**Tracked bomb disposal robot**

**Who needs it**
- Police and army bomb squads, who must look at, move or disrupt a suspect object while the operator stays well away.
- About 100 robots a year. Mid-priced for its class: a squad must be able to afford repairs after a blast.

**Getting there**
- Stowed, at most 1,200 mm long, 520 mm wide and 700 mm high, for vans and narrow aisles.
- At most 70 kg, ready to work.
- At least 0.5 m/s on the flat. Turns on the spot. Climbs a 25° ramp with the arm stowed.

**Working on the object**
- Lifts 15.9 kg at 400 mm straight ahead of the tracks, and 3.5 kg at full reach ahead.
- Reaches 1.8 m high and 1 m ahead of the tracks.
- Grips objects up to 140 mm wide, and can unscrew long-threaded caps without letting go.
- The operator sees both the way ahead and the claw.
- Two firing circuits for disruptors, dead until a key on the robot is turned.

**Power and control**
- 24 V on board, for two hours of mixed work. The battery is changed in the field without tools.
- Radio control, with a cable as the fallback.
- If power fails, the robot stays where it is and keeps hold of its load.

**Surroundings and upkeep**
- Rain, mud, grit and knocks against kerbs and door frames.
- Tracks, drives and arm can be serviced with hand tools.

## Design

**What the load does to a 56 kg robot**

1. **A load chart.** I size for 56 kg. The tracks stand only 368 mm apart, so the full load can't be carried far out to the side. The controller therefore limits reach: within 30° of straight ahead it allows 15.9 kg at 800 mm from the turret axis (470 mm ahead of the tracks), 8 kg at 1,350 mm and 4 kg at full reach. With 8 kg, load and arm tip about the front wheels with roughly 14,300 kg·mm. The body resists with about 43 kg × 385 mm = 16,600. That is an estimate, to be tested.

**Tracks and hull**

2. **Motors across the hull, with chains.** Motors in line with the sprockets would be simplest, but two 188 mm motors end to end need 376 mm and the hull is 264 mm wide inside. They lie one behind the other, each with a 15:15 roller chain. At 65 rpm and 550 mm per turn the robot does 0.6 m/s.

3. **Sprockets push the cleat ends.** Guide horns run between twin road wheels and between the sprocket halves. The track is polyurethane rubber moulded over an endless aramid carcass. Jack screws at the front wheels tension it.

4. **Welded hull.** Sides are 7.9 mm and belly 3 mm aluminium 5052, which welds and bends well. The 12 mm steel axles pass right through. If one front wheel takes half of robot and load, 353 N × 44 mm gives 92 MPa. Reversing at peak torque is worse: the track pulls the wheel back with 2 × 457 N, which gives 237 MPa. Track preload and knocks come on top and are still to be worked out.

5. **A tail with two wheels** catches the robot once it has reared about 8°. It folds up after a pin is pulled.

6. **Lead-acid battery at the rear.** Lithium would save several kilograms, but the mass limit allows 6.5 kg of cells, and there they balance the arm. Two thumb screws and a plug release the box.

**An arm that folds over the deck**

7. **Two links and a 300 mm telescope.** A fixed forearm with the same reach would stow 1,255 mm long with the tail down, over the limit.

8. **Screw actuators at shoulder and elbow.** A worm wheel of 45 mm radius on the shoulder would see 3.7 kN at its teeth. An actuator on a 90 mm lever needs 1.8 kN. Its screw should hold without power, being under 50% efficient; but the 45% is assumed, so this must be tested with full load and vibration. If it creeps, the motor needs a brake. The elbow actuator lies inside the arm and works through rockers and links, which give 160° without a dead point. That leaves the shoulder actuator outside, 78.5 mm off centre.

9. **Endless claw roll without slip rings.** The grip motor stays behind the roll joint and turns a screw through its hollow spindle, so no wire crosses. The controller runs the screw along as the claw rolls.

**Need against supply, joint by joint**

| Axis | Needs | Rated | A limit to watch |
|---|---|---|---|
| Track, each | 14 N·m, turning on the spot | 20 (40 peak) | inner shaft bearing, 5.2 kN at peak |
| Turret | 32 N·m, full load on a 10° cross slope | 49 | clutch slips at 75 N·m |
| Shoulder | 165 N·m | 360 | anchor shaft, about 500 MPa at the peak force of 5.2 kN; heat treatment to be specified, fatigue at its shoulder to be calculated |
| Elbow | 207 N·m, full load, telescope out over the deck | 205 (266 peak) | thrust bearing, 6.5 kN at peak |
| Telescope | 0.77 kN pad friction | 1.13 kN | pads, 2.1 MPa |
| Wrist pitch | 57 N·m | 65 | shaft squares, about 205 MPa at peak |
| Roll | 8 N·m, load 50 mm off centre | 11 | pinion teeth, 160 MPa at peak |
| Grip, each jaw | 130 N at friction 0.6 | 300 N | M6 screw end, 195 MPa at peak |

**Making a hundred a year**

- Plates and sheets: laser-cut, bent where needed, drilled or tapped in jigs.
- Blocks, housings and shafts: milled or turned, mostly in 6061 aluminium or 42CrMo4 steel.
- Gears: hobbed, in steel where the teeth are small or loaded, otherwise mostly 7075.
- Hood, shoulder barrel, bumpers and board cover: laser-sintered nylon, which needs no tool.
- Tracks and tyres: moulded, the only pieces that justify moulds.
- Bought: gear motors, lead screws, worm set, bearings, chains, slewing bearing, batteries, radio, cameras, sealed connectors.

**Wiring**

- Supply, a serial bus and video rise through a sealed socket in the turret's centre. Stops at ±150° protect the loom.
- A second board inside the lower arm drives the seven arm motors, so few wires cross the turret.
- Braided looms cross the arm's joints in loops between clips. Turret, shoulder actuator and hand unplug.
- Firing needs the key, an arming relay and the channel's own relay.

**Order of assembly and service**

1. Weld and coat the hull; fit tail, drive shafts, motors and chains.
2. Pass the axles through; fit main board, radio, wiring and rear panel.
3. Fit inner wheels, tracks, then outer wheels; add skirts and battery.
4. Bolt down deck and turret.
5. Build the arm on the bench, pin it at the shoulder, hang the actuator, close the covers and hook in the spring.

Chains are tightened from outside: two M8 screws a side are loosened and levered forward. Skirt, outer wheels and outer sprocket half come off for a new track.

**Check against the brief**

- Size: met; 1,030 × 459 × about 610 mm, highest at the claw camera.
- Mass: met on paper; 56 kg planned, perhaps 61 kg as built.
- Speed: met, 0.6 m/s. Turning: met by torque.
- 25° ramp: torque met, 10 N·m a side plus rolling losses, against 20; tipping to be tested.
- 15.9 kg at 400 mm: allowed to 470 mm. 3.5 kg at full reach: 4 kg allowed. Both to be tested for tipping.
- Reach: met; 2.05 m high and 1.17 m ahead with the forearm level, at the middle of the claw. Near the floor it reaches less far ahead.
- Grip: met, 163 mm. Unscrewing: met, endless roll.
- Views: met; one camera in the nose, one above the claw.
- Firing circuits: two, keyed; safety to be tested.
- 24 V: met. Two hours: to be tested; 240 Wh allows 120 W at best, and less from lead-acid at that rate.
- Battery change without tools: met.
- Radio and cable: a radio and a socket for the cable are fitted; both links to be tested.
- Holding without power: missed. Spring brakes hold tracks and turret, and screws and worm should hold the other axes, to be tested as in point 8, but the roll joint has only gearbox friction, and if it turned it would also shift the grip. Before release the roll motor must therefore get a spring brake that holds the 8 N·m of an off-centre load, tested with the full load. The model doesn't have this brake. Still to be worked out are a motor with both brake and encoder, its room under the wrist hood, and the brake's two wires: all 16 poles of the hand's plug are taken, and the arm board's plug for the forearm has no pins for them.
- Rain and mud: seals and gaskets on the hull, drive shafts and arm board; to be tested.
- Knocks: not shown; side rails and nylon bumpers are fitted, and need impact tests.
- Service with hand tools: met for tracks, chains and whole units; missed for gears glued to their shafts, which need heat. They must come as spares already on their shafts, those on motors together with the case or plate between, as they don't pass through its hole.
- Price: not costed; robot and blast repairs must both be priced before release.

Two points still open, then two trade-offs I accept:
- The elbow needs slightly more than its rated current with full load and the telescope right out over the deck; the controller must limit the telescope there.
- The inner drive-shaft bearing carries 5.2 kN at peak torque, just over its static rating of about 5.0 kN. The shaft's bearings must stand farther apart, or the peak torque come down.
- Fully out, the telescope's load pads stand only 70 mm apart, centre to centre.
- The tail's toe is the lowest point between the tracks, about 40 mm off the ground.

design.py (build123d, millimetres) builds the pieces and their assembly, and ends with product, the parts list, where each made piece names the folder of its shop programs. Part 1 of 6:

FILE: design.py
"""Tracked bomb disposal robot with turret, telescopic arm and parallel claw. +x is forward, -y the right side."""
from collections import defaultdict
from contextlib import contextmanager
from functools import cache, partial
from itertools import accumulate
from math import acos, asin, atan2, cos, degrees, dist, hypot, pi, radians, sin, sqrt, tan

from build123d import *


# Plate as stocked
T2, T3, T5, T6, T8, T10, T13 = 1.9, 3.04, 4.76, 6.35, 7.94, 9.53, 12.7
PAD_T, SHIM_T, HOOD_COVER_T = 1.52, 0.38, 1.21
GASKET_T, FOAM_T = 1, 1.5  # closed-cell EPDM, squeezed down to the washers that lie in it
BEND_R = 4
SLIP, RUN = 0.03, 0.05  # taken off a shaft that slides into a hub, or runs in a bush
PRESS = 0.01  # taken off a bearing's seat

# Running gear, from the ground under the sprocket
SPROCKET_Z, SPROCKET_R, SPROCKET_TIP_R, SPROCKET_W, SPROCKET_TEETH = 111, 85.8, 98, 26, 12  # pockets and cleats have one pitch, 45.8, at the belt's cords
SPROCKET_HOLE_R, SPROCKET_SEAT, HUB_R, HUB_SPIGOT_R, HUB_SCREW_R = 67.5, 21.5, 53, 42, 48
WHEEL_R, RIM_R, WHEEL_FACE, WHEEL_WEB, WHEEL_SEAT, WHEEL_SCREW_R = 58, 50, 28, 20, 12, 19
WHEEL_X = (163, 303, 441, 660)  # the last is the idler
TRACK_Y, TRACK_W, BELT_W, BELT_T, HORN_GAP = 184, 62, 42, 3.3, 12
CLEATS, CLEAT_L, CLEAT_H, HORN_W, HORN_H = 39, 24, 12.7, 11, 24
CARCASS_W, CARCASS_WINDOW = 34, (12, 6)
LINKED_CLEATS, CLEAT_LINK, CLEAT_LINK_PINS = (4, 14, 23, 33), (19, 8, 1.2), (-5.5, 5.5)
WHEEL_Z = WHEEL_R + BELT_T + CLEAT_H
AXLE_D, AXLE_END = 12, TRACK_Y + WHEEL_WEB

# Hull, from the sprocket's axis
RAKE = 3.2  # nose down
HULL_Y = 140
INSIDE_Y = HULL_Y - T8
STERN_X, BOW_X, DECK_Z, WELL_Z, COWL_Z, FLANGE = -87, 692, 121, 55, 120, 24
WELL_X, DECK_X = (22, 188), (188, 476)
SEAT_Z = DECK_Z - T8 - GASKET_T
PANEL_FOOT, PANEL_HEAD, NOSE_KNEE = (STERN_X, 54), (-16, COWL_Z), (556, 42)
KEEL = [(STERN_X, -22), (-45, -52), (BOW_X, -19), (BOW_X, 30)]
PANEL_L = dist(PANEL_FOOT, PANEL_HEAD)
EDGE_Y = HULL_Y - T8 / 2
LEDGE_W = 9  # the gaskets' unbroken land, inside the screws
PANEL_SCREWS, PANEL_NUTS_Y, DECK_SCREWS = (16, 48, 80), (-68, 0, 68), (208, 290, 374, 456)
PANEL_RAIL_Y, PANEL_RAIL_SCREWS, RAIL_FOOT_T, RAIL_FOOT_SCREWS = 98, (32, 64), 3.4, ((10, -10.3), (10, 10.3))
SOCKET_AT, BREAKER_AT, STOP_AT, CAMERA_Z = (52, 30), (52, -30), (52, 70), 8
DATA_PLATE, DATA_PLATE_X = (17, 120), 31
PANEL_HOLE = 16.2  # for M16 x 1 panel parts
TETHER_AT, ARMING_AT, FIRING_AT = (52, 64), (52, -66), (52, 20)  # the key arms from behind the robot
HOUSING_SCREW_R, HOUSING_FLANGE = 32, 6
CHAIN_PITCH, CHAIN_TEETH, CHAIN_FACE_Y, CHAIN_WHEEL_L = 9.525, 15, 118, 25  # ISO 606 06B
CHAIN_SPAN = {-1: 7.5, 1: 14.5}  # pitches from drive shaft to motor, right and left
CHAIN_R = CHAIN_PITCH / 2 / sin(pi / CHAIN_TEETH)
TRACK_MOTOR_Y, TRACK_MOTOR_Z, TRACK_MOTOR_SCREW_R, TRACK_MOTOR_PILOT, MOUNT_T = 85, 12.5, 22.5, 32, 7
MOUNT, MOUNT_R, MOUNT_SCREWS, SLIDE_Y, SLIDE_FLOOR = (42, 80), 12, (17, 70), INSIDE_Y - T10, 2
CHAIN_CLAMPS, CHAIN_TAKE_UP = ((108, 10), (208, 23)), (-1.5, 4)  # a key reaches both between the wheels and under the skirt
DRIVE_KEYS, SEAL_SLEEVE_Y, SEAL_SLEEVE_L, HUB_END_Y = (CHAIN_FACE_Y - CHAIN_WHEEL_L / 2, 188), HULL_Y + 24, 10, 204
MAIN_BOARD, MAIN_BOARD_AT = (224, 96), (336, 52)
MAIN_BOARD_HOLES = tuple((x, y) for x in (-107, 12, 107) for y in (-43, 43))
RADIO_FLANGE, RADIO_AT, RADIO_HOLES = (150, 96), (300, 52), (140, 86)
BOARD_T, STANDOFF_H = 2, 6
SOCKET_PEGS = ((-61.7, -6.5), (-61.7, -34.5))  # of the track motors' Mega-Fit sockets
SLIDE_SCREW, SLIDE_END, JACK_X, JACK_SCREWS = -33, -52, 586, (-11, 11)
SKIRT_Y, SKIRT_POSTS, SCRAPER_POST, RAIL_X, RAIL_Z = TRACK_Y + TRACK_W / 2 + 3, ((126, 35), (390, 31)), (232, 16), (-42, 557), 62
RAIL_H, RAIL_T, RAIL_R, BUMPER_R, POST_D, POST_WALL, SCRAPER_CAP_T = 19, T8, 3.5, 7.5, 12.7, 3.2, 5
RAIL_SCREWS = (150, 205, 260, 315, 370)  # from behind, into blind holes
AERIAL_AT, AERIAL_SCREWS, AERIAL_TOP, AERIAL_OUT = (-1, 114), (-8, 8), 38, 11
AERIAL_FOOT = 5  # below the screws: the cleats pass 7 under it
AERIAL_WAY, JACK_D, JACK_L, JACK_COLLAR, AERIAL_SET_SCREWS = 6.5, 9, 18, 2, (24, 32)
TAIL_PIVOT, TAIL_LOCK, TAIL_AXLE = (-103, 43), (-99, -14), (-272, -57)
TAIL_FOLD, TAIL_STOW = 90, (-114.5, 38)  # the lock pin's hole for the folded tail
PIN_8_TIGHT = 7.98
TAIL_HOLES = (PIN_8_TIGHT, 8.1, 9.9)  # for the pivot pin, the lock pin and the axle
TAIL_SLOPE, FORK_AT, FORK_SCREWS, FORK_FOOT, DIAGONAL_T = 31, (-260, -35), (9, 98), 8, 12.5
TAIL_CHEEK_Y, TAIL_CHEEK_W, TAIL_CHEEK_SCREWS, TAIL_WHEEL_W = 6.8, 23, (4, 26), 17
PACK_X, PACK_L, PACK_H, PACK_Y, PACK_SCREWS, HANDLE_SCREWS = 105, 156, 70, 126, (16, 54), (-60, 60)
CELL, CELL_PAD_T, HANDLE_H, FINGER_ROOM = (151, 111, 65), 5, 17, 20

# Turret, from the yaw axis on the deck
YAW_X, DISC_R, DISC_TOP, DISC_ROOF, SLEW_H = 398, 112, 26, 17, 15
SLEW_INNER_R, SLEW_OUTER_R, RING_SCREW_R = 32.5, 52.5, 64.4
YAW_MODULE, RING_TEETH, PINION_TEETH = 1.5, 94, 20
YAW_CENTRES = YAW_MODULE * (RING_TEETH + PINION_TEETH) / 2
YAW_MOTOR, YAW_SENSOR, SENSOR_BORE = (0, -YAW_CENTRES), (-YAW_CENTRES, 0), 5.93
PINION_Z, PINION_JOURNAL, BRIDGE_Z, BRIDGE_SEAT, BRIDGE_SCREWS = 6, 16, 0.8, 5.3, ((-22.5, -82.5), (22.5, -82.5))
PINION_W, PINION_BORE, CLUTCH_W, CLUTCH_SLIP = 10.5, 18, 10, 16  # the pinion slips on its hub at so many N m
YAW_RANGE, YAW_STOP_R, YAW_STOP_LEAD = 150, 102, 4.7
CHEEK_Y, CHEEK_SCREWS = 43.3, (-72, 0, 72)
ANCHOR_END = CHEEK_Y + T10 + 0.3  # proud of the right cheek, so that its screw can't draw the cheeks together
SHOULDER, ANCHOR, APEX, BARREL_LEAD = (134, 134), (-37, 54), (168, 197), (124, 68)
BARREL_R, BARREL_H, BARREL_SCREWS = 41, 52, ((-22, 24), (22, 24), (-10, -46))
GUSSET_AT, LUG_ANGLE, LUG_Z, GREASE_ANGLE = (-74, 50), 228, 10, 193
TURRET_CLIP, DISC_CLIP, CHEEK_CLIP = (92, -14), (-23, 74), (-12, 56)
TURRET_SOCKET, ADAPTER_ROOF, TURRET_PLUG_TAIL, TURRET_PLUG_ANGLE = 20, 4, (26, 0, 24), -25  # M20 x 1
PLUG_KEY, SOCKET_CLAMP_Z = ((-7.5, -5.5), (-1.5, 1.5), (0, 10)), -38

# Gear motors of the arm, and the pods that cover three of them
MOTOR_L, MOTOR_LEAD = 130, 126
GEARHEADS = {32: (16, 13), 36: (20, 14)}  # by size: pilot, and radius of the screws
LARGE_MOTORS, MOTOR_PILOT, LARGE_PILOT = ("Turret", "Roll"), GEARHEADS[32][0] + 0.1, GEARHEADS[36][0] + 0.1
MOTOR_SHAFT, TURRET_SHAFT, ROLL_SHAFT = (8, 20), (10, 25), (10, 20)  # across and long; their keys bear under 120 MPa at the rated torques
POD, POD_SCREWS, POD_BLOCK, POD_CAN, CAN_FLANGE, CAN_R, POD_BORE = 44, 36, 60, 78, 4, 19.5, 33
GEAR_W, GEAR_KEY_R, RAM_KEY = 8, 2.2, (-18, -8)
GLAND_THREAD, GLAND_OUT, GLAND_BORE = 6, 11, 2.8  # the pods' cable glands
VOLTS, MOTOR_RPM, MOTOR_EFFICIENCY, PEAK = 24, 7700, 0.9, 1.3  # PEAK: the drivers' current limit over the rated current
ARM_MOTORS = {  # watts, ratio and efficiency of the gearbox
    "Turret": (25, 540, 0.65), "Shoulder": (90, 44, 0.89), "Elbow": (90, 59, 0.8), "Telescope": (60, 24, 0.89),
    "Pitch": (60, 108, 0.8), "Roll": (20, 474, 0.65), "Grip": (40, 89, 0.8),
}
MOTOR_EXTRAS = {"Turret": "spring brake", **dict.fromkeys(("Telescope", "Roll", "Grip"), "quadrature encoder")}  # the other axes have absolute sensors
SHAFT_RPM = {name: MOTOR_RPM / ratio for name, (_, ratio, _) in ARM_MOTORS.items()}
SHAFT_TORQUE = {name: watts * share / (SHAFT_RPM[name] * pi / 30) for name, (watts, _, share) in ARM_MOTORS.items()}
MOTOR_AMPS = {name: round(watts / MOTOR_EFFICIENCY / VOLTS, 1) for name, (watts, *_) in ARM_MOTORS.items()}
RAM_LEAD, GRIP_LEAD = 3, 2  # Tr12x3 and Tr10x2; they and the worm lock themselves
EFFICIENCY = {"spur": 0.97, "ram": 0.45, "telescope": 0.35, "grip": 0.28, "worm": 0.35}  # screws and worm in MoS2 grease, on rolling thrust bearings
TRACK_AMPS, SUPPLY_AMPS = 8.5, 28

# Lower arm, from the elbow toward the shoulder
ARM_L, ARM_RISE, ARM_R, ARM_Y = 674, 8.3, 46, 42
ARM_IN, ARM_ROOF = ARM_Y - T5, ARM_R - T2
PIN_D, PIN_FLAT, SHAFT_D = 16, 7, 14
MAGNET, MAGNET_HOLDER = (6, 3), (12, 7)  # across and long
LEVER_Y = ARM_Y + T5 + T13  # outer face of the stud lever
PIN_ENDS, ELBOW_GROOVES = {"shoulder": (-54, 56.8), "elbow": (-63.2, 50.9)}, (-61.7, 48.4)  # from left to right
BULKHEAD_X, BULKHEAD_SCREWS, COVER_SCREW_Y = (224, 395), (-18, 18), 31.5
HUB_SCREWS = [(x, z) for z in (-12, 12, 34) for x in (-12, 12)]  # they hold the side plates against the arm's twist
CHEEK_BOLTS, SPRING_AT, ELBOW_PLUG_AT = ((140, -8), (55, 16)), (108, 50), (85, 5)
ELBOW_PLUG_ANGLE, ELBOW_PLUG_L = 205, 22
ELBOW_COVER_H, ELBOW_COVER_SCREW_R, SENSOR_SCREWS = 18, 37, (-14, 14)
ELBOW_BLANKS = ((-16, 19), (15, 23), (0, 5), (11, 4))  # spare holes for the mast, shut by screws
MAST_ANGLE, MAST_OFFSET, MAST_SCREWS = 130, 16, (-16, 16)
ROCKER_AT, KNEE, CRANK, TRUNNION = (58, -33), (179, 10), (87, 21), (462, 0)
ROCKER_Y, LINK_Y, LINK_T, LINK_BORE, STUD_AT = 26.3, 30.3, 3.42, 12, (62, 30)
ARM_BOARD, ARM_BOARD_X, ARM_BOARD_HOLES = (152, 68), 309.5, (143, 59)
ARM_CLIP, BELLY_CLIP, BELLY_CLIPS_X, BELLY_X = (590, -22), (196, 28), 445, (180, 530)
ARM_RANGE, TRUNNION_D, TRUNNION_Y = {"shoulder": 110, "elbow": 160}, 10, ARM_IN - 1.2
BOX_L, BOX_WALL, BOX_TOP, GUTTER_Y, GUTTER_Z = 160.4, 1.8, 22, 16, -13.5  # the arm board's cover
SEAL_Y, SEAL_TOP, SEAL_T, SEAL_WAY, SEAL_BORES = 28, -16.5, 3, (20, -24), {"front": (8.8, 2.6), "rear": (8.3, 4.3)}
MAST_SOCKET_AT = (195, -7)

# Linear actuators, along their axis from the thrust bearing
ACTUATOR_Y, EYE_W, EYE_NECK = 78.5, 11, 24
RAM_D, RAM_WALL, ROD_D, ROD_WALL = 28, 2, 22, 3
ROD_THREAD, NOSE_L, SPIGOT_L = 18, 14, 2  # M18 x 1 in both ends of a rod
CASE_Z, CASE_TEETH, CASE_CLIP = (22, 44), 40, (20, 24, 28)  # from the anchor pin
BLOCK, BLOCK_L, BLOCK_SCREWS, TUBE_SEAT, NUT_L, GLAND_L, BELL_L = 36, 38, 28, 18, 20, 25, 35
GLAND_HEAD, WIPER, RAM_VENT = (31, 8), (28, 5), (-BLOCK / 2, 0, 16)  # across and long; the vent lies on the low side

# Forearm, from the elbow
FOREARM_RISE, FOREARM_REAR, MOUTH_X, TELESCOPE = 12, -26, 372, 300
OUTER, INNER, TUBE_WALL, TUBE_R = (50, 76), (41, 67), 2.5, 3
WRIST, HEAD_R, HEAD_BACK, HEAD_PLUG = (413, 26), 39.5, -40, -94
SLIDE_TEETH, SCREW_Z, TONGUE_X, NUT_BLOCK_X, NUT_BLOCK_L, NUT_FLANGE = 28, 14, 36, 54, 15, 5
PLATE_SCREWS = ((-14, 0), (14, 0), (-13.5, 27), (13.5, 27))
PAD_L, LOAD_PAD_W, SIDE_PAD_W, SIDE_PAD_Z, MOUTH_PAD_X, HEEL_PAD_X = 24, 40, 20, -20, 358, -12
STOP_PAD_X = MOUTH_PAD_X - PAD_L - TELESCOPE
HOME_FLAG_D = 12
STRIP_SCREWS, STRIP_Z, END_SWITCH_X, END_SWITCH_SCREWS = (161, 263, 364), 27, 276, ((0, -13), (0, 13))
SCREW_BOSS_H = T6  # the screws of the clips and the end switch end in their bosses, out of the pads' way
STRIP_SHIFT = {-1: 0, 1: -50}  # the left strip leaves a way to the head's dowels
NUT_SCREWS, HEAD_DOWELS, PIN_6_TIGHT = ((61.5, 9), (61.5, 22)), ((335, 25), (365, 25)), 5.98
LOOM_X, LOOM_Y, TOP_CLIPS, MOUTH_CLIP = -33, 17, (20, 165, 310), (340, -9)
WORM_D, WORM_RATIO, WORM_DROP, WORM_ENDS = 22.4, 29, 40, (-22, 16)  # DIN 3976, module 2
HEAD_Y, HEAD_COVER_SCREW_R, HEAD_COVER_T = 17.85, 36.3, 2.4
WORM_BORE, WORM_ROOM, WHEEL_ROOM, WHEEL_FACE_Y, WHEEL_HUB_Y, PITCH_SEAT_Y = 28.2, 27.5, 66, 9, 11, 18  # for tips of 26.4 and 64

# Hand, along the claw's axis
HAND_AT = (16, -6)  # from the pitch axis
HAND_DROOP, YOKE_Y, YOKE_SCREWS, SQUARE = 1, 23, (-10, 10), 10
GRIP_CASE_X, CASE_L, CASE_WALL, ROLL_L, ROLL_SCREW_R = 50, 21, 6, 60, 21
ROLL_X = GRIP_CASE_X + CASE_L + T5
ROLL_CASE_X = ROLL_X + ROLL_L
PALM_X = ROLL_CASE_X + 26
GRIP_TEETH, ROLL_TEETH, GRIP_GEAR_Z, YOKE_SEAT = 64, 60, 9, 4.5
GRIP_MOTOR = (-48, -sqrt(GRIP_TEETH**2 - 48**2))
ROLL_MOTOR = (-sqrt(((ROLL_TEETH + CASE_TEETH) / 2) ** 2 - 12**2), 12)
GRIP_LID_SCREWS, ROLL_LID_SCREWS = ((29, 29), (-28, 29), (-77, -16), (-4, -45)), ((27, 27), (27, -27), (-30, 29), (-34, -17))
HAND_LOOM_HOLE, CLAW_CAMERA, HAND_SOCKET = (-70, -2), (54, 56), (58, 6)  # the camera looks over the palm
HOOD_SEAM, HOOD_BLANK, GREASE_COVER, GREASE_COVER_Y, GREASE_COVER_SCREWS = -15, (13, 7), (21, 14), -39, ((-7.2, 0), (7.2, 0))
HOOD_REAR, HOOD_SCREWS, HOOD_COVER_SCREWS = -44, ((14, -9), (27, -9)), [(y, z) for y in (-63, -36) for z in (-14, 27)]

# Claw, from the back of the palm
PALM_WALL, PALM_SCREW_R, FINGER_H, TONGUE_H = 6.5, 13, 30, T13
FINGER_PIVOT, TIE_OFFSET, FINGER_L, FINGER_ARM, JAW_FACE = (24, 33), (-4, 16), 94, 20, -14
FINGER_ANGLE, FINGER_MID, FINGER_RANGE = 5, 17, (-10.1, 44)  # shut, each pad is squeezed 0.5 and the crosshead stands 1.4 off the palm
JAW_POCKET, JAW_POCKET_X, JAW_FLOOR = (70, 22), 52, 7
DOWEL_TIGHT, DOWEL_FREE = 4.98, 5.07
GRIP_NUT_THREAD = 16  # M16 x 1

# Load chart: with the claw up to so many degrees from straight ahead, its longest reach from the yaw axis with so many kg
PAYLOAD, FULL_REACH = 15.9, 1590
LOAD_CHART = {
    30: {0: FULL_REACH, 1.5: FULL_REACH, 4: FULL_REACH, 8: 1350, PAYLOAD: 800},
    60: {0: FULL_REACH, 1.5: 1300, 4: 850, 8: 600, PAYLOAD: 350},
    180: {0: 1450, 1.5: 850, 4: 600, 8: 430, PAYLOAD: 300},
}

# Fasteners
PITCH = {3: 0.5, 4: 0.7, 5: 0.8, 6: 1, 8: 1.25, 10: 1.5, GRIP_NUT_THREAD: 1, ROD_THREAD: 1}
CLEAR = {3: 3.4, 4: 4.5, 5: 5.5, 6: 6.6, 8: 9}
SUNK = 2.24  # head of ISO 10642, in diameters
HEADS = {  # across, high, key
    "Cap": {3: (5.5, 3, 2.5), 4: (7, 4, 3), 5: (8.5, 5, 4), 6: (10, 6, 5)},
    "Button": {3: (5.7, 1.65, 2), 4: (7.6, 2.2, 2.5), 5: (9.5, 2.75, 3), 6: (10.5, 3.3, 4), 8: (14, 4.4, 5)},
}
WASHERS = {5: (15, 1), 6: (18, 1.6), 8: (24, 2)}  # ISO 7093
PLAIN_WASHERS = {4: (4.3, 9, 0.8), 5: (5.3, 10, 1)}  # ISO 7089
CIRCLIPS = {12: (11.5, 15.5, 1), 16: (15.2, 19.6, 1), 20: (19, 24, 1.2)}  # DIN 471: groove, outside, thickness
CLINCH_NUT_HOLE, CLINCH_POST_HOLE, CLINCH_POST_L = 5.4, 4.2, 8  # self-clinching M4 nuts and M3 standoffs
BEARINGS = {"6001": (12, 28, 8), "6004": (20, 42, 12), "6902": (15, 28, 7), "6804": (20, 32, 7), "3200": (10, 30, 14)}
NEEDLE_THRUST, NEEDLE_T = {8: 21, 15: 28}, 4  # DIN 5405 AXK cages between two AS washers
SOCKET_L, HAND_PLUG_L = 15, 34
CLIP_REACH, CLIP_FOOT, CLIP_T, CLIP_POST_H = {3: 9.5, 5: 10.5, 7: 11.5, 8: 12, 9: 12.5}, 2.6, 1.2, 10

UP, DOWN, FORE, AFT, LEFT, RIGHT = (0, 0, 1), (0, 0, -1), (1, 0, 0), (-1, 0, 0), (0, 1, 0), (0, -1, 0)
SIDES = (-1, 1)
BASE = (Align.CENTER, Align.CENTER, Align.MIN)


# Frames and places

def on(frame, origin=(0, 0, 0), z=UP, x=None):
    """A place in a frame, with its own z and x directions."""
    x = x or (LEFT if abs(Vector(z).normalized().X) > 0.99 else FORE)
    return frame * Plane(origin=origin, x_dir=x, z_dir=z).location


def point(frame, *p):
    return (frame * Pos(*p)).position


def heading(frame, way):
    return point(frame, *way) - frame.position


def local(frame, p):
    return (frame.inverse() * Pos(p)).position


def slope(a, b):
    """The frame of a face that runs from a to b, both seen from the side."""
    return Pos(a[0], 0, a[1]) * Rot(0, -degrees(atan2(b[1] - a[1], b[0] - a[0])), 0)


def aim(a, b):
    """A frame at a whose z points to b, with x upward."""
    way = (b - a).normalized()
    return Plane(origin=a, x_dir=Vector(LEFT).cross(way), z_dir=way).location


def polar(r, angle, centre=(0, 0)):
    return centre[0] + r * cos(radians(angle)), centre[1] + r * sin(radians(angle))


def circle_of(r, count, start=0, centre=(0, 0)):
    return [polar(r, start + 360 * k / count, centre) for k in range(count)]


def corners_of(w, h, centre=(0, 0)):
    return [(centre[0] + i * w / 2, centre[1] + j * h / 2) for i in SIDES for j in SIDES]


def motor_screws(centre=(0, 0), size=32):
    return circle_of(GEARHEADS[size][1], 4, 45, centre)


def motor_size(name):
    return 36 if name.capitalize() in LARGE_MOTORS else 32


def at_z(spots, z):
    return [(x, y, z) for x, y in spots]


WORLD, EDGEWISE = Location(), Rot(-90, 0, 0)
HULL = Pos(0, 0, SPROCKET_Z) * Rot(0, RAKE, 0)
PANEL_SLOPE, NOSE_SLOPE = slope(PANEL_FOOT, PANEL_HEAD), slope((DECK_X[1], SEAT_Z), NOSE_KNEE)
FORK_SLOPE = slope(FORK_AT, polar(1, TAIL_SLOPE, FORK_AT))
PANEL, NOSE, PACK = HULL * PANEL_SLOPE, HULL * NOSE_SLOPE, HULL * Pos(PACK_X, 0, WELL_Z)
TURRET = HULL * Pos(YAW_X, 0, DECK_Z)
ARM = Pos(point(TURRET, SHOULDER[0], 0, SHOULDER[1])) * Rot(0, ARM_RISE, 0) * Pos(-ARM_L, 0, 0)
FOREARM = Pos(ARM.position) * Rot(0, -FOREARM_RISE, 0)
HEAD = FOREARM * Pos(WRIST[0], 0, WRIST[1])
YOKE = Pos(HEAD.position) * Rot(0, HAND_DROOP, 0)
HAND = YOKE * Pos(HAND_AT[0], 0, HAND_AT[1])
PALM = HAND * Pos(PALM_X, 0, 0)
AXLES = [(p.X, p.Z) for p in (local(HULL, (x, 0, WHEEL_Z)) for x in WHEEL_X)]
TRACK_MOTOR_X = {s: sqrt((CHAIN_SPAN[s] * CHAIN_PITCH) ** 2 - TRACK_MOTOR_Z**2) for s in SIDES}


def swung(p, angle, centre=(0, 0)):
    return polar(dist(p, centre), degrees(atan2(p[1] - centre[1], p[0] - centre[0])) + angle, centre)


def knee_at(opening):
    """Where the knee pin stands when the elbow has opened so far."""
    crank = swung(CRANK_IN_ARM, opening)
    span = dist(crank, ROCKER_AT)
    lag = acos((ROCKER_L**2 + span**2 - LINK_L**2) / (2 * ROCKER_L * span))
    return polar(ROCKER_L, degrees(atan2(crank[1] - ROCKER_AT[1], crank[0] - ROCKER_AT[0]) - lag), ROCKER_AT)


def pin_to_pin(joint, angle):
    """The length of a joint's actuator."""
    return dist(TRUNNION, knee_at(angle)) if joint == "elbow" else dist(ANCHOR_IN_ARM, swung(STUD_AT, -angle, (ARM_L, 0)))


def crosshead_at(angle):
    return FINGER_PIVOT[0] + FINGER_ARM * sin(radians(angle - FINGER_MID))


CRANK_IN_ARM = swung(CRANK, ARM_RISE + FOREARM_RISE)
ROCKER_L, LINK_L = dist(KNEE, ROCKER_AT), dist(KNEE, CRANK_IN_ARM)
ANCHOR_IN_ARM = tuple(local(ARM, point(TURRET, ANCHOR[0], 0, ANCHOR[1])))[::2]
CLOSED = {joint: pin_to_pin(joint, 0) for joint in ARM_RANGE}
STROKE = {joint: pin_to_pin(joint, span) - CLOSED[joint] for joint, span in ARM_RANGE.items()}
THRUST_AT = {"shoulder": CASE_Z[1] - SPIGOT_L, "elbow": -BLOCK_L / 2}
ACTUATOR = {
    "shoulder": aim(point(TURRET, ANCHOR[0], ACTUATOR_Y, ANCHOR[1]), point(ARM, STUD_AT[0], ACTUATOR_Y, STUD_AT[1])),
    "elbow": aim(point(ARM, TRUNNION[0], 0, TRUNNION[1]), point(ARM, KNEE[0], 0, KNEE[1])),
}
CASE_LID_SCREWS = corners_of(CASE_TEETH + 39, 39, (CASE_TEETH / 2, 0))
SPOOL_GROOVE = 12
SPRING_ENDS = (point(TURRET, APEX[0], -CHEEK_Y - T10 - SPOOL_GROOVE, APEX[1]), point(ARM, SPRING_AT[0], -ARM_Y - T5 - SPOOL_GROOVE, SPRING_AT[1]))
SPRING_D, SPRING_WIRE, SPRING_L = 18, 2.8, (SPRING_ENDS[1] - SPRING_ENDS[0]).length

# Outer faces of the bent sheets, seen from the side
BELLY = [polar(FLANGE, degrees(atan2(PANEL_HEAD[1] - PANEL_FOOT[1], PANEL_HEAD[0] - PANEL_FOOT[0])), PANEL_FOOT), PANEL_FOOT, *KEEL]
NOSE_DECK = [(BOW_X - T3 - 0.1, KEEL[-1][1] + 0.3), NOSE_KNEE, (DECK_X[1], SEAT_Z), (DECK_X[1] - FLANGE, SEAT_Z)]
WELL = [(WELL_X[1] + FLANGE, SEAT_Z), (WELL_X[1], SEAT_Z), (WELL_X[1], WELL_Z), (WELL_X[0], WELL_Z), (WELL_X[0], COWL_Z), PANEL_HEAD,
        tuple(point(PANEL_SLOPE, PANEL_L - FLANGE, 0, 0))[::2]]
TRAY = [(-PACK_L / 2, PACK_H), (-PACK_L / 2, 0), (PACK_L / 2, 0), (PACK_L / 2, PACK_H)]
TRAY_R = 2


# Features

def outline(*corners, plane=Plane.XY):
    """A sketch through corners (x, y) or (x, y, radius)."""
    with BuildSketch(plane) as sketch:
        flat = [c[:2] for c in corners]
        turn = sum(a[0] * b[1] - a[1] * b[0] for a, b in zip(flat, flat[1:] + flat[:1]))
        Polygon(*(flat if turn > 0 else flat[::-1]), align=None)
        for x, y, r in (c for c in corners if len(c) == 3):
            fillet(sketch.vertices().sort_by_distance((x, y, 0))[0], r)
    return sketch.sketch


def section(*corners):
    """The half section of a turned piece through corners (r, z) or (r, z, chamfer)."""
    points = []
    for k, corner in enumerate(corners):
        here = Vector(corner[:2])
        beside = [Vector(corners[(k + step) % len(corners)][:2]) for step in SIDES]
        points += [here + (p - here).normalized() * corner[2] for p in beside] if len(corner) == 3 else [here]
    return outline(*[(p.X, p.Y) for p in points], plane=Plane.XZ)


def sleeve(bore, outside, length, edge=0.3):
    return section((bore / 2, 0), (outside / 2, 0, edge), (outside / 2, length, edge), (bore / 2, length))


def groove(d, start):
    """The corners of a DIN 471 groove in a running shaft."""
    r, (floor, _, t) = (d - RUN) / 2, CIRCLIPS[d]
    return [(r, start), (floor / 2, start), (floor / 2, start + t + 0.1), (r, start + t + 0.1)]


def folded(face, t, r):
    """The section of a bent sheet that lies to the left of a line of corners."""
    ways = [(Vector(b) - Vector(a)).normalized() for a, b in zip(face, face[1:])]
    near, far = [], []
    for p, a, b in zip(face, ways[:1] + ways, ways + ways[-1:]):
        across = Vector(p) + Vector(-a.Y - b.Y, a.X + b.X) * (t / (1 + a.dot(b)))
        turn = a.cross(b).Z
        near.append((*p, r + t * (turn > 0)) if abs(turn) > 1e-6 else p)
        far.append((across.X, across.Y, r + t * (turn < 0)) if abs(turn) > 1e-6 else (across.X, across.Y))
    return outline(*near, *far[::-1], plane=Plane.XZ)


def drill(d, depth, spots, along=UP):
    """Holes that start at the spots; a spot without a height lies on z = 0."""
    with Locations(*[Plane(origin=Vector(p), z_dir=along) for p in spots]):
        Cylinder(d / 2, depth, align=BASE, mode=Mode.SUBTRACT)


def tap(m, depth, spots, along=UP):
    """Blind threads, with the tap drill running three pitches further."""
    drill(m, depth, spots, along)
    drill(round(m - PITCH[m] + 0.01, 1), depth + 3 * PITCH[m], spots, along)


def countersink(m, depth, spots, along=UP):
    drill(CLEAR[m], depth, spots, along)
    with Locations(*[Plane(origin=Vector(p), z_dir=along) for p in spots]):
        Cone(SUNK * m / 2, m / 2, (SUNK - 1) * m / 2, align=BASE, mode=Mode.SUBTRACT)


def block(x, y, z, mode=Mode.ADD):
    """A box between two values on each axis."""
    with Locations((sum(x) / 2, sum(y) / 2, sum(z) / 2)):
        Box(abs(x[1] - x[0]), abs(y[1] - y[0]), abs(z[1] - z[0]), mode=mode)


def boss(d, length, spots, along=UP):
    with Locations(*[Plane(origin=Vector(p), z_dir=along) for p in spots]):
        Cylinder(d / 2, length, align=BASE)


KEYWAYS = {8: (3, 5.4), 10: (3, 6.4), 15: (5, 9.8), 20: (6, 12.8)}  # DIN 6885: width, and floor from the axis


def keyed_bore(d, z):
    width, floor = KEYWAYS[d]
    drill(d, z[1] - z[0], [(0, 0, z[0])])
    block((0, floor), (-width / 2, width / 2), z, Mode.SUBTRACT)


def keyseat(width, length, floor, heights, side=1):
    """Seats for DIN 6885 A keys in a shaft along z."""
    with BuildSketch(Plane.YZ.offset(side * floor), mode=Mode.PRIVATE) as slots:
        with Locations(*[(0, z) for z in heights]):
            SlotOverall(length, width, rotation=90)
    extrude(slots.sketch, amount=side * width, mode=Mode.SUBTRACT)


def key_slot(z):
    """For a DIN 6885 B key in the 8 mm end of a lead screw; the cutter's run-out is left off."""
    width, floor = KEYWAYS[8]
    block((GEAR_KEY_R, floor), (-width / 2, width / 2), z, Mode.SUBTRACT)


def fitted_key(d, z):
    """The key that a bought shaft comes with."""
    width, floor = KEYWAYS[d]
    block((0, floor - 0.2), (0.01 - width / 2, width / 2 - 0.01), z)


def gear_outline(module, teeth):
    """Involute teeth of 20 degrees with a backlash of 0.1 module; one tooth lies on x."""
    pitch_r = module * teeth / 2
    base, tip, root = pitch_r * cos(radians(20)), pitch_r + module, pitch_r - 1.25 * module
    involute = lambda r: tan(acos(min(base / r, 1))) - acos(min(base / r, 1))
    half = lambda r: degrees((pi / 2 - 0.1) / teeth + involute(pitch_r) - involute(r))
    radii, edges = (max(root, base), pitch_r, tip), []
    for k in range(teeth):
        middle, step = 360 * k / teeth, 360 / teeth
        for s in SIDES:
            edges.append(Edge.make_three_point_arc(*[polar(r, middle + s * half(r)) for r in radii]))
            if root < base:
                edges.append(Edge.make_line(*[polar(r, middle + s * half(r)) for r in (root, base)]))
        edges.append(Edge.make_line(*[polar(tip, middle + s * half(tip)) for s in SIDES]))
        edges.append(Edge.make_line(polar(root, middle + half(root)), polar(root, middle + step - half(root))))
    return Face(Wire(edges))


# Standard parts

@cache
def make_screw(kind, m, length):
    across, high, key = HEADS.get(kind, HEADS["Button"])[m]
    with BuildPart() as screw:
        if kind == "Cap":
            revolve(section((0, -length), (m / 2, -length, 0.1 * m), (m / 2, 0), (across / 2, 0), (across / 2, high, 0.1 * m), (0, high)))
        elif kind == "Button":
            with BuildSketch(Plane.XZ):
                with BuildLine():
                    Polyline((0.65 * key, high), (0, high), (0, -length), (m / 2, -length), (m / 2, 0), (across / 2, 0), (across / 2, 0.15 * high))
                    RadiusArc((0.65 * key, high), (across / 2, 0.15 * high), 0.6 * across)
                make_face()
            revolve()
        elif kind == "Sunk":
            high = 0
            revolve(section((0, -length), (m / 2, -length, 0.1 * m), (m / 2, (1 - SUNK) * m / 2), (SUNK * m / 2, 0), (0, 0)))
        else:
            high, key = 0, m / 2
            revolve(section((0, -length), (m / 2, -length, 0.15 * m), (m / 2, 0), (0, 0)))
        with BuildSketch(Plane.XY.offset(high)):
            RegularPolygon(key / 2, 6, major_radius=False)
        extrude(amount=-0.42 * m, mode=Mode.SUBTRACT)
    return screw.part


@cache
def make_nut(m, flats, high):
    with BuildPart() as nut:
        with BuildSketch():
            RegularPolygon(flats / 2, 6, major_radius=False)
            Circle(m / 2, mode=Mode.SUBTRACT)
        extrude(amount=high)
    return nut.part


@cache
def make_ring(bore, outside, length):
    """A washer, spacer sleeve or shaft seal."""
    with BuildPart() as ring:
        Cylinder(outside / 2, length, align=BASE)
        Hole(bore / 2)
    return ring.part


@cache
def make_circlip(d):
    bore, outside, t = CIRCLIPS[d]
    with BuildPart() as clip:  # without its lugs
        Cylinder(outside / 2, t, align=BASE)
        Hole(bore / 2)
        block((-outside, 0), (-d / 6, d / 6), (0, t), Mode.SUBTRACT)
    return clip.part


@cache
def make_clinch_nut():
    with BuildPart() as nut:
        revolve(section((2, -0.9), (CLINCH_NUT_HOLE / 2, -0.9), (CLINCH_NUT_HOLE / 2, 0), (3.95, 0), (3.95, 2), (2, 2)))
    return nut.part


@cache
def make_lock_nut():
    with BuildPart() as nut:
        add(make_nut(4, 7, 3.2))
        revolve(section((2, 3.2), (3.3, 3.2), (3.3, 5, 0.5), (2, 5)))
    return nut.part


@cache
def make_dowel(d, length):
    with BuildPart() as dowel:
        revolve(section((0, 0), (d / 2, 0, 0.3), (d / 2, length, 0.3), (0, length)))
    return dowel.part


@cache
def make_key(width, length):
    with BuildPart() as key:
        with BuildSketch():
            SlotOverall(length, width)
        extrude(amount=width)
    return key.part


@cache
def make_square_key(width, length):
    with BuildPart() as key:
        Box(length, width, width, align=BASE)
    return key.part


@cache
def make_bearing_ring(name, ring):
    bore, outside, width = BEARINGS[name]
    split, race = (bore + 0.32 * (outside - bore)) / 2, (bore + 0.72 * (outside - bore)) / 2
    with BuildPart() as bearing:
        if ring == "inner":
            revolve(section((bore / 2, 0), (split, 0), (split, width), (bore / 2, width)))
        else:  # with balls and seals
            revolve(section((split + RUN, 0.3), (race, 0.3), (race, 0), (outside / 2, 0), (outside / 2, width), (race, width), (race, width - 0.3), (split + RUN, width - 0.3)))
    return bearing.part


@cache
def make_bush(bore, length):
    """Flanged plain bush; the back of its 1 mm flange lies on z = 0."""
    r, flange = bore / 2, bore / 2 + (3.5 if bore < 10 else 4)
    with BuildPart() as bush:
        revolve(section((r, 1 - length), (r + 1, 1 - length, 0.4), (r + 1, 0), (flange, 0), (flange, 1), (r, 1)))
    return bush.part


@cache
def make_plain_bush(bore, length):
    with BuildPart() as bush:
        revolve(sleeve(bore, bore + 2, length))
    return bush.part


@cache
def make_needle_thrust(bore):
    with BuildPart() as bearing:  # cage and washers as one ring
        Cylinder(NEEDLE_THRUST[bore] / 2, NEEDLE_T, align=BASE)
        Hole(bore / 2)
    return bearing.part


@cache
def make_cleat_link():
    long, wide, t = CLEAT_LINK
    with BuildPart() as link:
        with BuildSketch():
            SlotOverall(long - 0.4, wide - 0.4, rotation=90)
        extrude(amount=t - 0.4)
        boss(3.5, t + 10, [(0, y, t) for y in CLEAT_LINK_PINS], DOWN)
    return link.part


@cache
def make_standoff(m, flats, high, stud):
    with BuildPart() as standoff:
        with BuildSketch():
            RegularPolygon(flats / 2, 6, major_radius=False)
        extrude(amount=high)
        boss(m, stud, [(0, 0)], DOWN)
        drill(m, high - 1, [(0, 0, high)], DOWN)
    return standoff.part


@cache
def make_cable_clip(d):
    t, w, tail = CLIP_T, 10, CLIP_REACH[d] + 5
    loop, bend, upper = (d + t) / 2, 1 + t / 2, CLIP_FOOT - t / 2
    fall = degrees(asin((loop + t / 2 - upper - bend) / (loop + bend)))
    knee = (loop + bend) * cos(radians(fall))
    with BuildPart() as clip:
        with BuildLine(Plane.XZ) as path:
            Line((tail, t / 2), (0, t / 2))
            CenterArc((0, loop + t / 2), loop, -90, -270 - fall)
            CenterArc((knee, upper + bend), bend, 180 - fall, 90 + fall)
            Line((knee, upper), (tail, upper))
        with BuildSketch(Plane(origin=(tail, 0, t / 2), x_dir=LEFT, z_dir=AFT)):
            Rectangle(w, t)
        sweep(path=path.line)
        drill(4.4, CLIP_FOOT, [(CLIP_REACH[d], 0)])
        fillet(clip.edges().filter_by(Axis.Z).group_by(Axis.X)[-1], 0.4 * w)
    return clip.part


@cache
def make_grommet(hole, bore, length):
    r, lip = hole / 2, hole / 2 + length / 2
    with BuildPart() as grommet:
        revolve(section((bore / 2, -length), (r, -length, 0.4), (r, 0), (lip, 0), (lip, 1.5, 0.5), (bore / 2, 1.5, 0.5)))
    return grommet.part


@cache
def make_cable_gland():
    r, inside = GLAND_THREAD / 2, POD_BORE / 2 - CAN_R
    with BuildPart() as gland:  # body, seal and cap nut as one
        with BuildSketch(Plane.XY, Plane.XY.offset(4)):
            RegularPolygon(4, 6, major_radius=False)
        extrude(amount=3)
        revolve(section((0, inside), (r, inside, 0.3), (r, 0), (3.8, 0), (3.8, GLAND_OUT, 1.2), (0, GLAND_OUT)))
        drill(4.6, 8 - inside, [(0, 0, inside)])
        drill(GLAND_BORE, GLAND_OUT, [(0, 0)])
    return gland.part


@cache
def make_breather():
    with BuildPart() as plug:  # its membrane is left off
        with BuildSketch():
            RegularPolygon(2.75, 6, major_radius=False)
        extrude(amount=2)
        boss(3, 3, [(0, 0)], DOWN)
        Hole(0.6)
    return plug.part


@cache
def make_rod_wiper():
    lip, r, high = ROD_D / 2 - 0.02, WIPER[0] / 2 + 0.02, WIPER[1]
    with BuildPart() as wiper:  # one lip scrapes the rod, the other keeps the grease in
        revolve(section((lip + 1, 0), (r, 0, 0.3), (r, high), (lip + 1.5, high), (lip + 0.5, high + 1.5), (lip, high + 1.5), (lip, high + 1), (lip + 0.8, 3), (lip, 1.2), (lip, 0.7)))
    return wiper.part


@cache
def make_thumb_screw():
    with BuildPart() as screw:
        revolve(section((0, -100), (2.5, -100, 0.5), (2.5, 0), (6, 0), (6, 8), (12, 8, 1), (12, 16, 2), (0, 16)))
    return screw.part


@cache
def make_lock_pin():
    with BuildPart() as pin:
        extrude(outline((-17, -9, 3), (11, -9, 3), (3, 21, 3)), amount=5)
        boss(9, 8, [(0, 0)])
        boss(8 - RUN, 67, [(0, 0)], DOWN)  # its sprung ball is left off
    return pin.part


# Bought units

@cache
def make_gear_motor(size=32, shaft=MOTOR_SHAFT):
    r, pilot, bore = size / 2, GEARHEADS[size][0] / 2, shaft[0] / 2 + 0.1
    with BuildPart() as motor:
        revolve(section((0, -MOTOR_L), (13, -MOTOR_L, 1), (13, -112), (15, -112, 0.5), (15, -44), (r, -44), (r, 0, 0.4), (pilot, 0), (pilot, 2), (bore, 2), (bore, -8), (0, -8)))
        drill(3, 8, motor_screws(size=size), DOWN)
    return motor.part


@cache
def make_gear_motor_shaft(size=MOTOR_SHAFT):
    d, length = size
    with BuildPart() as shaft:
        revolve(section((0, -7.9), ((d - SLIP) / 2, -7.9), ((d - SLIP) / 2, length, 0.4), (0, length)))
        fitted_key(d, (4, length - 1))
    return shaft.part


@cache
def make_track_motor():
    with BuildPart() as motor:  # brake, motor, planetary gearbox
        revolve(section((0, -188), (26, -188, 2), (26, -162), (29, -162, 1), (29, -62), (30, -62), (30, 0, 0.5), (TRACK_MOTOR_PILOT / 2, 0), (TRACK_MOTOR_PILOT / 2, 3), (7.6, 3), (7.6, -20), (0, -20)))
        drill(5, 11, circle_of(TRACK_MOTOR_SCREW_R, 4, 45), DOWN)
    return motor.part


@cache
def make_track_motor_shaft():
    seat, end = CHAIN_FACE_Y - CHAIN_WHEEL_L - TRACK_MOTOR_Y, round(INSIDE_Y - 1 - TRACK_MOTOR_Y)
    with BuildPart() as shaft:
        revolve(section((0, -19.9), (7.5, -19.9), (7.5, 3.5), (10, 3.5), (10, seat), (7.5, seat), (7.5, end, 0.5), (0, end)))
        fitted_key(15, (seat + 2, seat + CHAIN_WHEEL_L - 2))
    return shaft.part


@cache
def make_chain_wheel(bore):
    with BuildPart() as wheel:
        with BuildSketch():
            Circle(24.8)
            with PolarLocations(CHAIN_R, CHAIN_TEETH):
                Circle(3.25, mode=Mode.SUBTRACT)
                Polygon((-1.3, -2.95), (3, -4.9), (3, 4.9), (-1.3, 2.95), align=None, mode=Mode.SUBTRACT)
        extrude(amount=5.3)
        Cylinder(16.5, CHAIN_WHEEL_L, align=BASE)
        keyed_bore(bore, (0, CHAIN_WHEEL_L))
    return wheel.part


def key_angle():
    """Where the drive shafts' keys point: away from the cleat under the sprocket."""
    first = cleat_places()[0].position
    return degrees(atan2(SPROCKET_Z - first.Y, -first.X))


@cache
def make_chain(side):
    span, step, rollers = CHAIN_SPAN[side], 360 / CHAIN_TEETH, []
    phase = (90 - key_angle() + degrees(atan2(TRACK_MOTOR_Z, TRACK_MOTOR_X[side])) - RAKE) / step % 1
    for k in (phase + n for n in range(round(span + CHAIN_TEETH / 2))):
        x, y = (k * CHAIN_PITCH, CHAIN_R) if k < span else polar(CHAIN_R, 90 - (k - span) * step, (span * CHAIN_PITCH, 0))
        rollers += [(x, y), (span * CHAIN_PITCH - x, -y)]
    with BuildPart() as chain:
        with BuildSketch(Plane.XY.offset(2.9), Plane.XY.offset(-5.4)):  # each row of link plates as one band
            with Locations((span * CHAIN_PITCH / 2, 0)):
                SlotCenterToCenter(span * CHAIN_PITCH, 2 * CHAIN_R + 8.2)
                SlotCenterToCenter(span * CHAIN_PITCH, 2 * CHAIN_R - 8.2, mode=Mode.SUBTRACT)
        extrude(amount=2.5)
        boss(6.35, 5.8, at_z(rollers, -2.9))
    return chain.part


@cache
def make_slew_outer_ring():
    with BuildPart() as ring:
        revolve(section((42.75, 0), (60, 0, 0.7), (60, SLEW_H, 0.7), (42.75, SLEW_H), (42.75, 11.7), (46.95, 7.5), (42.75, 3.3)))
        drill(CLEAR[5], SLEW_H, circle_of(SLEW_OUTER_R, 8))
        drill(9.5, 5.4, at_z(circle_of(SLEW_OUTER_R, 8), SLEW_H), DOWN)
    return ring.part


@cache
def make_slew_inner_ring():
    with BuildPart() as ring:
        revolve(section((27.5, 0, 0.7), (42.25, 0), (42.25, 3.3), (42.5, 3.3), (46.7, 7.5), (42.5, 11.7), (42.25, 11.7), (42.25, SLEW_H), (27.5, SLEW_H, 0.7)))
        drill(5, SLEW_H, circle_of(SLEW_INNER_R, 8))
    return ring.part


@cache
def make_actuator_screw(joint):
    """Tr12x3, with a collar, a bearing seat, an M10 x 0.75 thread and a keyed end."""
    tip = round(TUBE_SEAT + NUT_L + NOSE_L + STROKE[joint])
    with BuildPart() as screw:
        revolve(section((0, -18), (4 - SLIP / 2, -18, 0.4), (4 - SLIP / 2, -7), (5, -7), (5, 14), (7.5, 14), (7.5, TUBE_SEAT), (6, TUBE_SEAT), (6, tip, 1), (0, tip)))
        key_slot(RAM_KEY)
    return screw.part


@cache
def make_telescope_screw():
    """Tr12x3 with a thrust collar; z = 0 is the front of its bearing plate."""
    seat, collar, tip = -T10 - 1.1 - GEAR_W, NEEDLE_T + 0.1, round(NUT_BLOCK_X + NUT_BLOCK_L + NUT_FLANGE + TELESCOPE - TONGUE_X - T10)
    with BuildPart() as screw:
        revolve(section((0, seat - 6), (3, seat - 6, 0.4), (3, seat), (4 - RUN / 2, seat), (4 - RUN / 2, collar), (10, collar), (10, collar + 3), (6, collar + 3), (6, tip, 1), (0, tip)))
        key_slot((seat, seat + GEAR_W))
    return screw.part


@cache
def make_lead_nut(d=RAM_D - 2 * RAM_WALL - 0.2, length=NUT_L):
    """Bronze, with an M18 x 1 nose."""
    with BuildPart() as nut:
        revolve(section((6, 0), (d / 2, 0, 0.5), (d / 2, length), (ROD_THREAD / 2, length), (ROD_THREAD / 2, length + NOSE_L, 0.5), (6, length + NOSE_L)))
    return nut.part


@cache
def make_grip_nut():
    """Bronze, Tr10x2; its flange takes the gripping force, and its outside thread the opening force."""
    r = GRIP_NUT_THREAD / 2
    with BuildPart() as nut:
        revolve(section((5, -7), (r, -7, 0.5), (r, 7), (10, 7), (10, 9), (5, 9)))
        for s in SIDES:  # flats for an 18 spanner
            block((-10, 10), (s * 9, s * 10), (7, 9), Mode.SUBTRACT)
    return nut.part


@cache
def make_grip_screw():
    """Tr10x2 on a long shank; z counts along the hand."""
    seat = GRIP_CASE_X + GRIP_GEAR_Z
    with BuildPart() as screw:
        revolve(section((0, seat - 5.4), (3, seat - 5.4, 0.2), (3, seat), (4 - RUN / 2, seat), (4 - RUN / 2, PALM_X + 1.1), (7, PALM_X + 1.1), (7, PALM_X + 4), (5, PALM_X + 4), (5, PALM_X + 42, 1), (0, PALM_X + 42)))
        key_slot((seat, seat + GEAR_W))
    return screw.part


@cache
def make_worm():
    """One start, with a lead angle of 5 degrees."""
    (rear, front), r, end = WORM_ENDS, WORM_D / 2 - 0.1, HEAD_PLUG - 3
    with BuildPart() as worm:  # worm and wheel at their pitch diameters
        revolve(section((0, end), (7.5 - RUN / 2, end, 0.4), (7.5 - RUN / 2, rear), (r, rear), (r, front), (4 - RUN / 2, front), (4 - RUN / 2, front + 11.8, 0.4), (0, front + 11.8)))
        keyed_bore(8, (end, end + 15))
    return worm.part


@cache
def make_worm_wheel():
    hub, face, r = WHEEL_HUB_Y - 0.1, WHEEL_FACE_Y, WORM_DROP - WORM_D / 2 - 0.1
    width, floor = KEYWAYS[20]
    with BuildPart() as wheel:
        revolve(section((0, -hub), (11.5, -hub), (16, 0.9 - hub), (16, -face), (r, -face), (r, face), (16, face), (16, hub - 0.9), (11.5, hub), (0, hub)))
        drill(20, 2 * hub, [(0, 0, -hub)])
        Box(2 * floor, width, 2 * hub, mode=Mode.SUBTRACT)
    return wheel.part


@cache
def make_battery():
    with BuildPart() as battery:
        Box(*CELL, align=BASE)
        fillet(battery.edges().filter_by(Axis.Y), 2)
        for z in (15, 50):  # 6.3 mm tabs
            block((52, 62), (-CELL[1] / 2 - 5, -CELL[1] / 2 - 4.2), (z - 3.15, z + 3.15))
            block((61.2, 62), (-CELL[1] / 2 - 5, -CELL[1] / 2), (z - 3.15, z + 3.15))
    return battery.part


@cache
def make_fuse_holder():
    with BuildPart() as holder:
        Box(20, 12, 36, align=BASE)
        fillet(holder.edges().filter_by(Axis.Z), 2)
    return holder.part


@cache
def make_radio():
    with BuildPart() as radio:
        Box(120, 80, 26, align=BASE)
        fillet(radio.edges().filter_by(Axis.Z), 4)
        Box(*RADIO_FLANGE, 2, align=BASE)
        drill(CLEAR[3], 2, corners_of(*RADIO_HOLES))
    return radio.part


@cache
def make_aerial(foot, tip):
    with BuildPart() as aerial:  # SMA coupling, 1/4-36
        revolve(section((0, 7.5), (3.175, 7.5), (3.175, 0), (foot, 0), (foot, 10), (foot - 1, 50), (tip, 60), (tip, 142, 1.5), (0, 142)))
    return aerial.part


@cache
def make_aerial_jack():
    r = (JACK_D - RUN) / 2
    with BuildPart() as jack:
        revolve(section((0, -JACK_L), (r, -JACK_L, 0.5), (r, 0), (5.5, 0), (5.5, JACK_COLLAR), (3.175, JACK_COLLAR), (3.175, JACK_COLLAR + 7, 0.4), (0, JACK_COLLAR + 7)))
    return jack.part


@cache
def make_signal_socket():
    with BuildPart() as socket:
        revolve(section((0, -SOCKET_L), (8, -SOCKET_L), (8, 0), (10, 0), (10, 2, 0.5), (4.55, 2, 0.3), (4.55, -8), (0, -8)))
    return socket.part

@cache
def make_hand_plug():
    with BuildPart() as plug:
        revolve(section((0, -8), (4.55, -8, 0.3), (4.55, 2), (6, 2, 0.4), (6, HAND_PLUG_L - 10), (4.2, HAND_PLUG_L), (0, HAND_PLUG_L)))
    return plug.part


@cache
def make_turret_socket():
    r, clamp = TURRET_SOCKET / 2, SOCKET_CLAMP_Z
    with BuildPart() as socket:  # z = 0 is its sealing flange; the backshell screws on over the soldered wires and grips them
        revolve(section((0, -10), (9, -10), (9, clamp + 2), (3.3, clamp + 2), (3.3, clamp - 3, 1), (r, clamp - 3, 2), (r, -2), (12.5, -2), (12.5, 0), (r, 0), (r, 10, 0.5),
                        (7, 10, 0.3), (7, 0), (0, 0)))
        block(*PLUG_KEY)
    return socket.part


@cache
def make_turret_plug():
    out, _, high = TURRET_PLUG_TAIL
    with BuildPart() as plug:
        revolve(section((0, 0), (7, 0, 0.3), (7, 10), (9, 10, 0.5), (9, high + 9, 2), (0, high + 9)))
        boss(13, out, [(0, 0, high)], FORE)
        block(*PLUG_KEY, Mode.SUBTRACT)
    return plug.part


@cache
def make_arming_switch():
    with BuildPart() as switch:  # its key is with the operator
        revolve(section((0, -28), (7.5, -28), (7.5, -14), (8, -14), (8, 0), (10, 0), (10, 2.5, 1), (0, 2.5)))
        block((-3, 3), (-0.8, 0.8), (-10, 2.5), Mode.SUBTRACT)
    return switch.part


@cache
def make_turret_sensor():
    with BuildPart() as sensor:
        revolve(section((3.05, -11.5), (5, -11.5), (5, 0), (11, 0), (11, 19, 1), (0, 19), (0, 4), (3.05, 4)))
    return sensor.part


@cache
def make_turret_sensor_shaft():
    """Knurled and split: the pinion is pushed on by hand, like a knob."""
    with BuildPart() as shaft:
        add(make_dowel(6, DISC_TOP - PINION_Z + 3.9))
        Box(1, 6, 9, align=BASE, mode=Mode.SUBTRACT)
    return shaft.part


@cache
def make_power_socket():
    with BuildPart() as socket:
        revolve(section((0, -15), (8, -15), (8, 0), (10.5, 0), (10.5, 2), (8, 2), (8, 9), (0, 9)))
    return socket.part


@cache
def make_straight_plug():
    with BuildPart() as plug:
        revolve(section((8, 2), (10, 2, 0.5), (10, 14, 1), (8, 14), (8, 34), (5.5, 40), (5.5, 46), (0, 46), (0, 9), (8, 9)))
    return plug.part


@cache
def make_angled_plug():
    with BuildPart() as plug:
        revolve(section((8, 2), (10, 2, 0.5), (10, 14, 1), (8, 14), (8, 38), (0, 38), (0, 9), (8, 9)))
        boss(19, 34, [(11, 0, 39)], AFT)
    return plug.part


@cache
def make_breaker():
    with BuildPart() as breaker:  # z = 0 is the back of the panel
        block((-20, 20), (-10, 10), (-36, 0))
        revolve(section((0, 0), (8, 0), (8, 12), (3, 15), (2.5, 24, 1), (0, 24)))
    return breaker.part


@cache
def make_stop_button():
    with BuildPart() as button:
        revolve(section((0, -28), (7.5, -28), (7.5, -14), (8, -14), (8, 0), (10, 0), (10, 5), (7, 5), (7, 13), (15, 15), (15, 27, 4), (0, 27)))
    return button.part


@cache
def make_camera():
    with BuildPart() as camera:
        revolve(section((0, -14), (8, -14), (8, 0), (11, 0), (11, 26, 1), (8, 26), (7, 24), (0, 24)))
    return camera.part


@cache
def make_angle_sensor():
    with BuildPart() as sensor:
        revolve(section((11.5, 0), (18, 0), (18, 8, 1), (0, 8), (0, 5.5), (11.5, 5.5)))
        drill(CLEAR[3], 8, [(x, 0) for x in SENSOR_SCREWS])
    return sensor.part


@cache
def make_end_switch():
    nose = SCREW_BOSS_H + TUBE_WALL + 1
    with BuildPart() as switch:
        revolve(section((0, -nose), (5.9, -nose), (5.9, 0), (7, 0), (7, 12, 1), (0, 12)))
        with BuildSketch():
            SlotOverall(36, 15, rotation=90)
        extrude(amount=CLIP_FOOT)
        drill(CLEAR[4], CLIP_FOOT, END_SWITCH_SCREWS)
        boss(6, 16, [(0, 0, 7)], FORE)
    return switch.part


@cache
def make_elbow_connector():
    with BuildPart() as plug:
        revolve(section((0, -2 * T5 - 2), (3, -2 * T5 - 2), (3, -T5), (4, -T5), (4, 0), (8, 0), (8, 4), (6.5, 4), (6.5, 20, 2), (0, 20)))
        boss(11, ELBOW_PLUG_L, [(0, 0, 12)], FORE)
    return plug.part


@cache
def make_balance_spring():
    with BuildPart() as spring:  # the room of its coils
        Cylinder(SPRING_D / 2, SPRING_L - SPRING_D, align=BASE)
        Hole(SPRING_D / 2 - SPRING_WIRE)
    return spring.part


# Hull

@cache
def make_hull_side(side):
    convex, thin = BEND_R + T3, BEND_R + T2
    with BuildPart() as plate:
        extrude(outline(*[(*p, convex) for p in KEEL[:-1]], (*KEEL[-1], 2), (*NOSE_KNEE, BEND_R), (DECK_X[1], SEAT_Z, thin), (*WELL[1], thin),
                        (*WELL[2], BEND_R), (*WELL[3], BEND_R), (*WELL[4], thin), (*PANEL_HEAD, thin), (*PANEL_FOOT, convex)), amount=T8)
        with BuildSketch():
            with Locations(AXLES[-1]):
                SlotCenterToCenter(12, AXLE_D + 0.4)  # the idler's travel
            with Locations(*[(x + sum(CHAIN_TAKE_UP) / 2, z) for x, z in CHAIN_CLAMPS]):
                SlotCenterToCenter(CHAIN_TAKE_UP[1] - CHAIN_TAKE_UP[0], 8.4)  # always under their washers
        extrude(amount=T8, mode=Mode.SUBTRACT)
        drill(37, T8, [(0, 0)])
        drill(AXLE_D + 0.1, T8, AXLES[:-1])
        drill(AERIAL_WAY, T8, [AERIAL_AT])
        drill(DOWEL_TIGHT, T8, circle_of(HOUSING_SCREW_R, 2))
        drill(6, T8, [*SKIRT_POSTS, SCRAPER_POST, (AXLES[-1][0] + SLIDE_SCREW, AXLES[-1][1])])
        drill(5, T8, [*circle_of(HOUSING_SCREW_R, 4, 45), *[(JACK_X, z) for z in JACK_SCREWS]])
        drill(4, T8, [(AERIAL_AT[0] + x, AERIAL_AT[1]) for x in AERIAL_SCREWS])
        drill(3, T8, [Vector(MAIN_BOARD_AT) + spot for spot in MAIN_BOARD_HOLES] if side > 0 else corners_of(*RADIO_HOLES, RADIO_AT))
        tap(5, 13, [*[(x, SEAT_Z, T8 / 2) for x in DECK_SCREWS], (PACK_X, WELL_Z, T8 / 2)], RIGHT)
        tap(4, 10, [point(EDGEWISE * PANEL_SLOPE, x, -T8 / 2, 0) for x in PANEL_SCREWS], heading(EDGEWISE * PANEL_SLOPE, DOWN))
    return plate.part


STERN_HOLES = [(s * (TAIL_CHEEK_Y + TAIL_CHEEK_W / 2), z) for s in SIDES for z in TAIL_CHEEK_SCREWS]


def clinch_holes(x, t):
    drill(CLINCH_NUT_HOLE, t, [point(PANEL_SLOPE, x, y, 0) for y in PANEL_NUTS_Y], heading(PANEL_SLOPE, DOWN))


@cache
def make_stern_plate():
    with BuildPart() as plate:
        extrude(outline((-40, -16, 4), (40, -16, 4), (40, 48, 4), (-40, 48, 4)), amount=T5)
        drill(CLEAR[6], T5, STERN_HOLES)
    return plate.part


@cache
def make_belly():
    with BuildPart() as belly:
        extrude(folded(BELLY, T3, BEND_R), amount=INSIDE_Y, both=True)
        drill(CLEAR[6], T3, [(STERN_X, y, z) for y, z in STERN_HOLES], FORE)
        clinch_holes(PANEL_SCREWS[0], T3)
        drill(PANEL_HOLE + 0.3, T3, [(BOW_X, 0, CAMERA_Z)], AFT)
    return belly.part


@cache
def make_nose_deck():
    with BuildPart() as deck:
        extrude(folded(NOSE_DECK, T2, BEND_R), amount=INSIDE_Y, both=True)
        drill(PANEL_HOLE, T2, [point(NOSE_SLOPE, *spot, 0) for spot in (STOP_AT, FIRING_AT)], heading(NOSE_SLOPE, DOWN))
    return deck.part


@cache
def make_battery_well():
    with BuildPart() as well:
        extrude(folded(WELL, T2, BEND_R), amount=INSIDE_Y, both=True)
        clinch_holes(PANEL_SCREWS[-1], T2)
    return well.part


PANEL_HOLES = [(x, s * EDGE_Y) for x in PANEL_SCREWS for s in SIDES] + [(x, y) for x in PANEL_SCREWS[::2] for y in PANEL_NUTS_Y]
DECK_HOLES = [(x, s * EDGE_Y) for x in DECK_SCREWS for s in SIDES]
YAW_STOPS = [polar(YAW_STOP_R, s * (YAW_RANGE + YAW_STOP_LEAD)) for s in SIDES]


def hatch(x0, x1, y=HULL_Y + 2):
    return outline((x0, -y, 3), (x1, -y, 3), (x1, y, 3), (x0, y, 3))


@cache
def make_ledge(span):
    """Welded along a hull side between a hatch's two flanges; the seam runs on over both ends and is dressed flush."""
    with BuildPart() as ledge:
        Box(span - 2 * FLANGE, LEDGE_W, T3, align=BASE)
    return ledge.part


@cache
def make_rear_panel():
    with BuildPart() as panel:
        extrude(hatch(2, PANEL_L - 2), amount=T3)
        drill(CLEAR[4], T3, PANEL_HOLES + [(x, s * PANEL_RAIL_Y) for x in PANEL_RAIL_SCREWS for s in SIDES])
        drill(PANEL_HOLE, T3, [SOCKET_AT, BREAKER_AT, TETHER_AT, ARMING_AT])
        drill(3, T3, [(x, s * PANEL_RAIL_Y + y) for x, y in RAIL_FOOT_SCREWS for s in SIDES])
    return panel.part
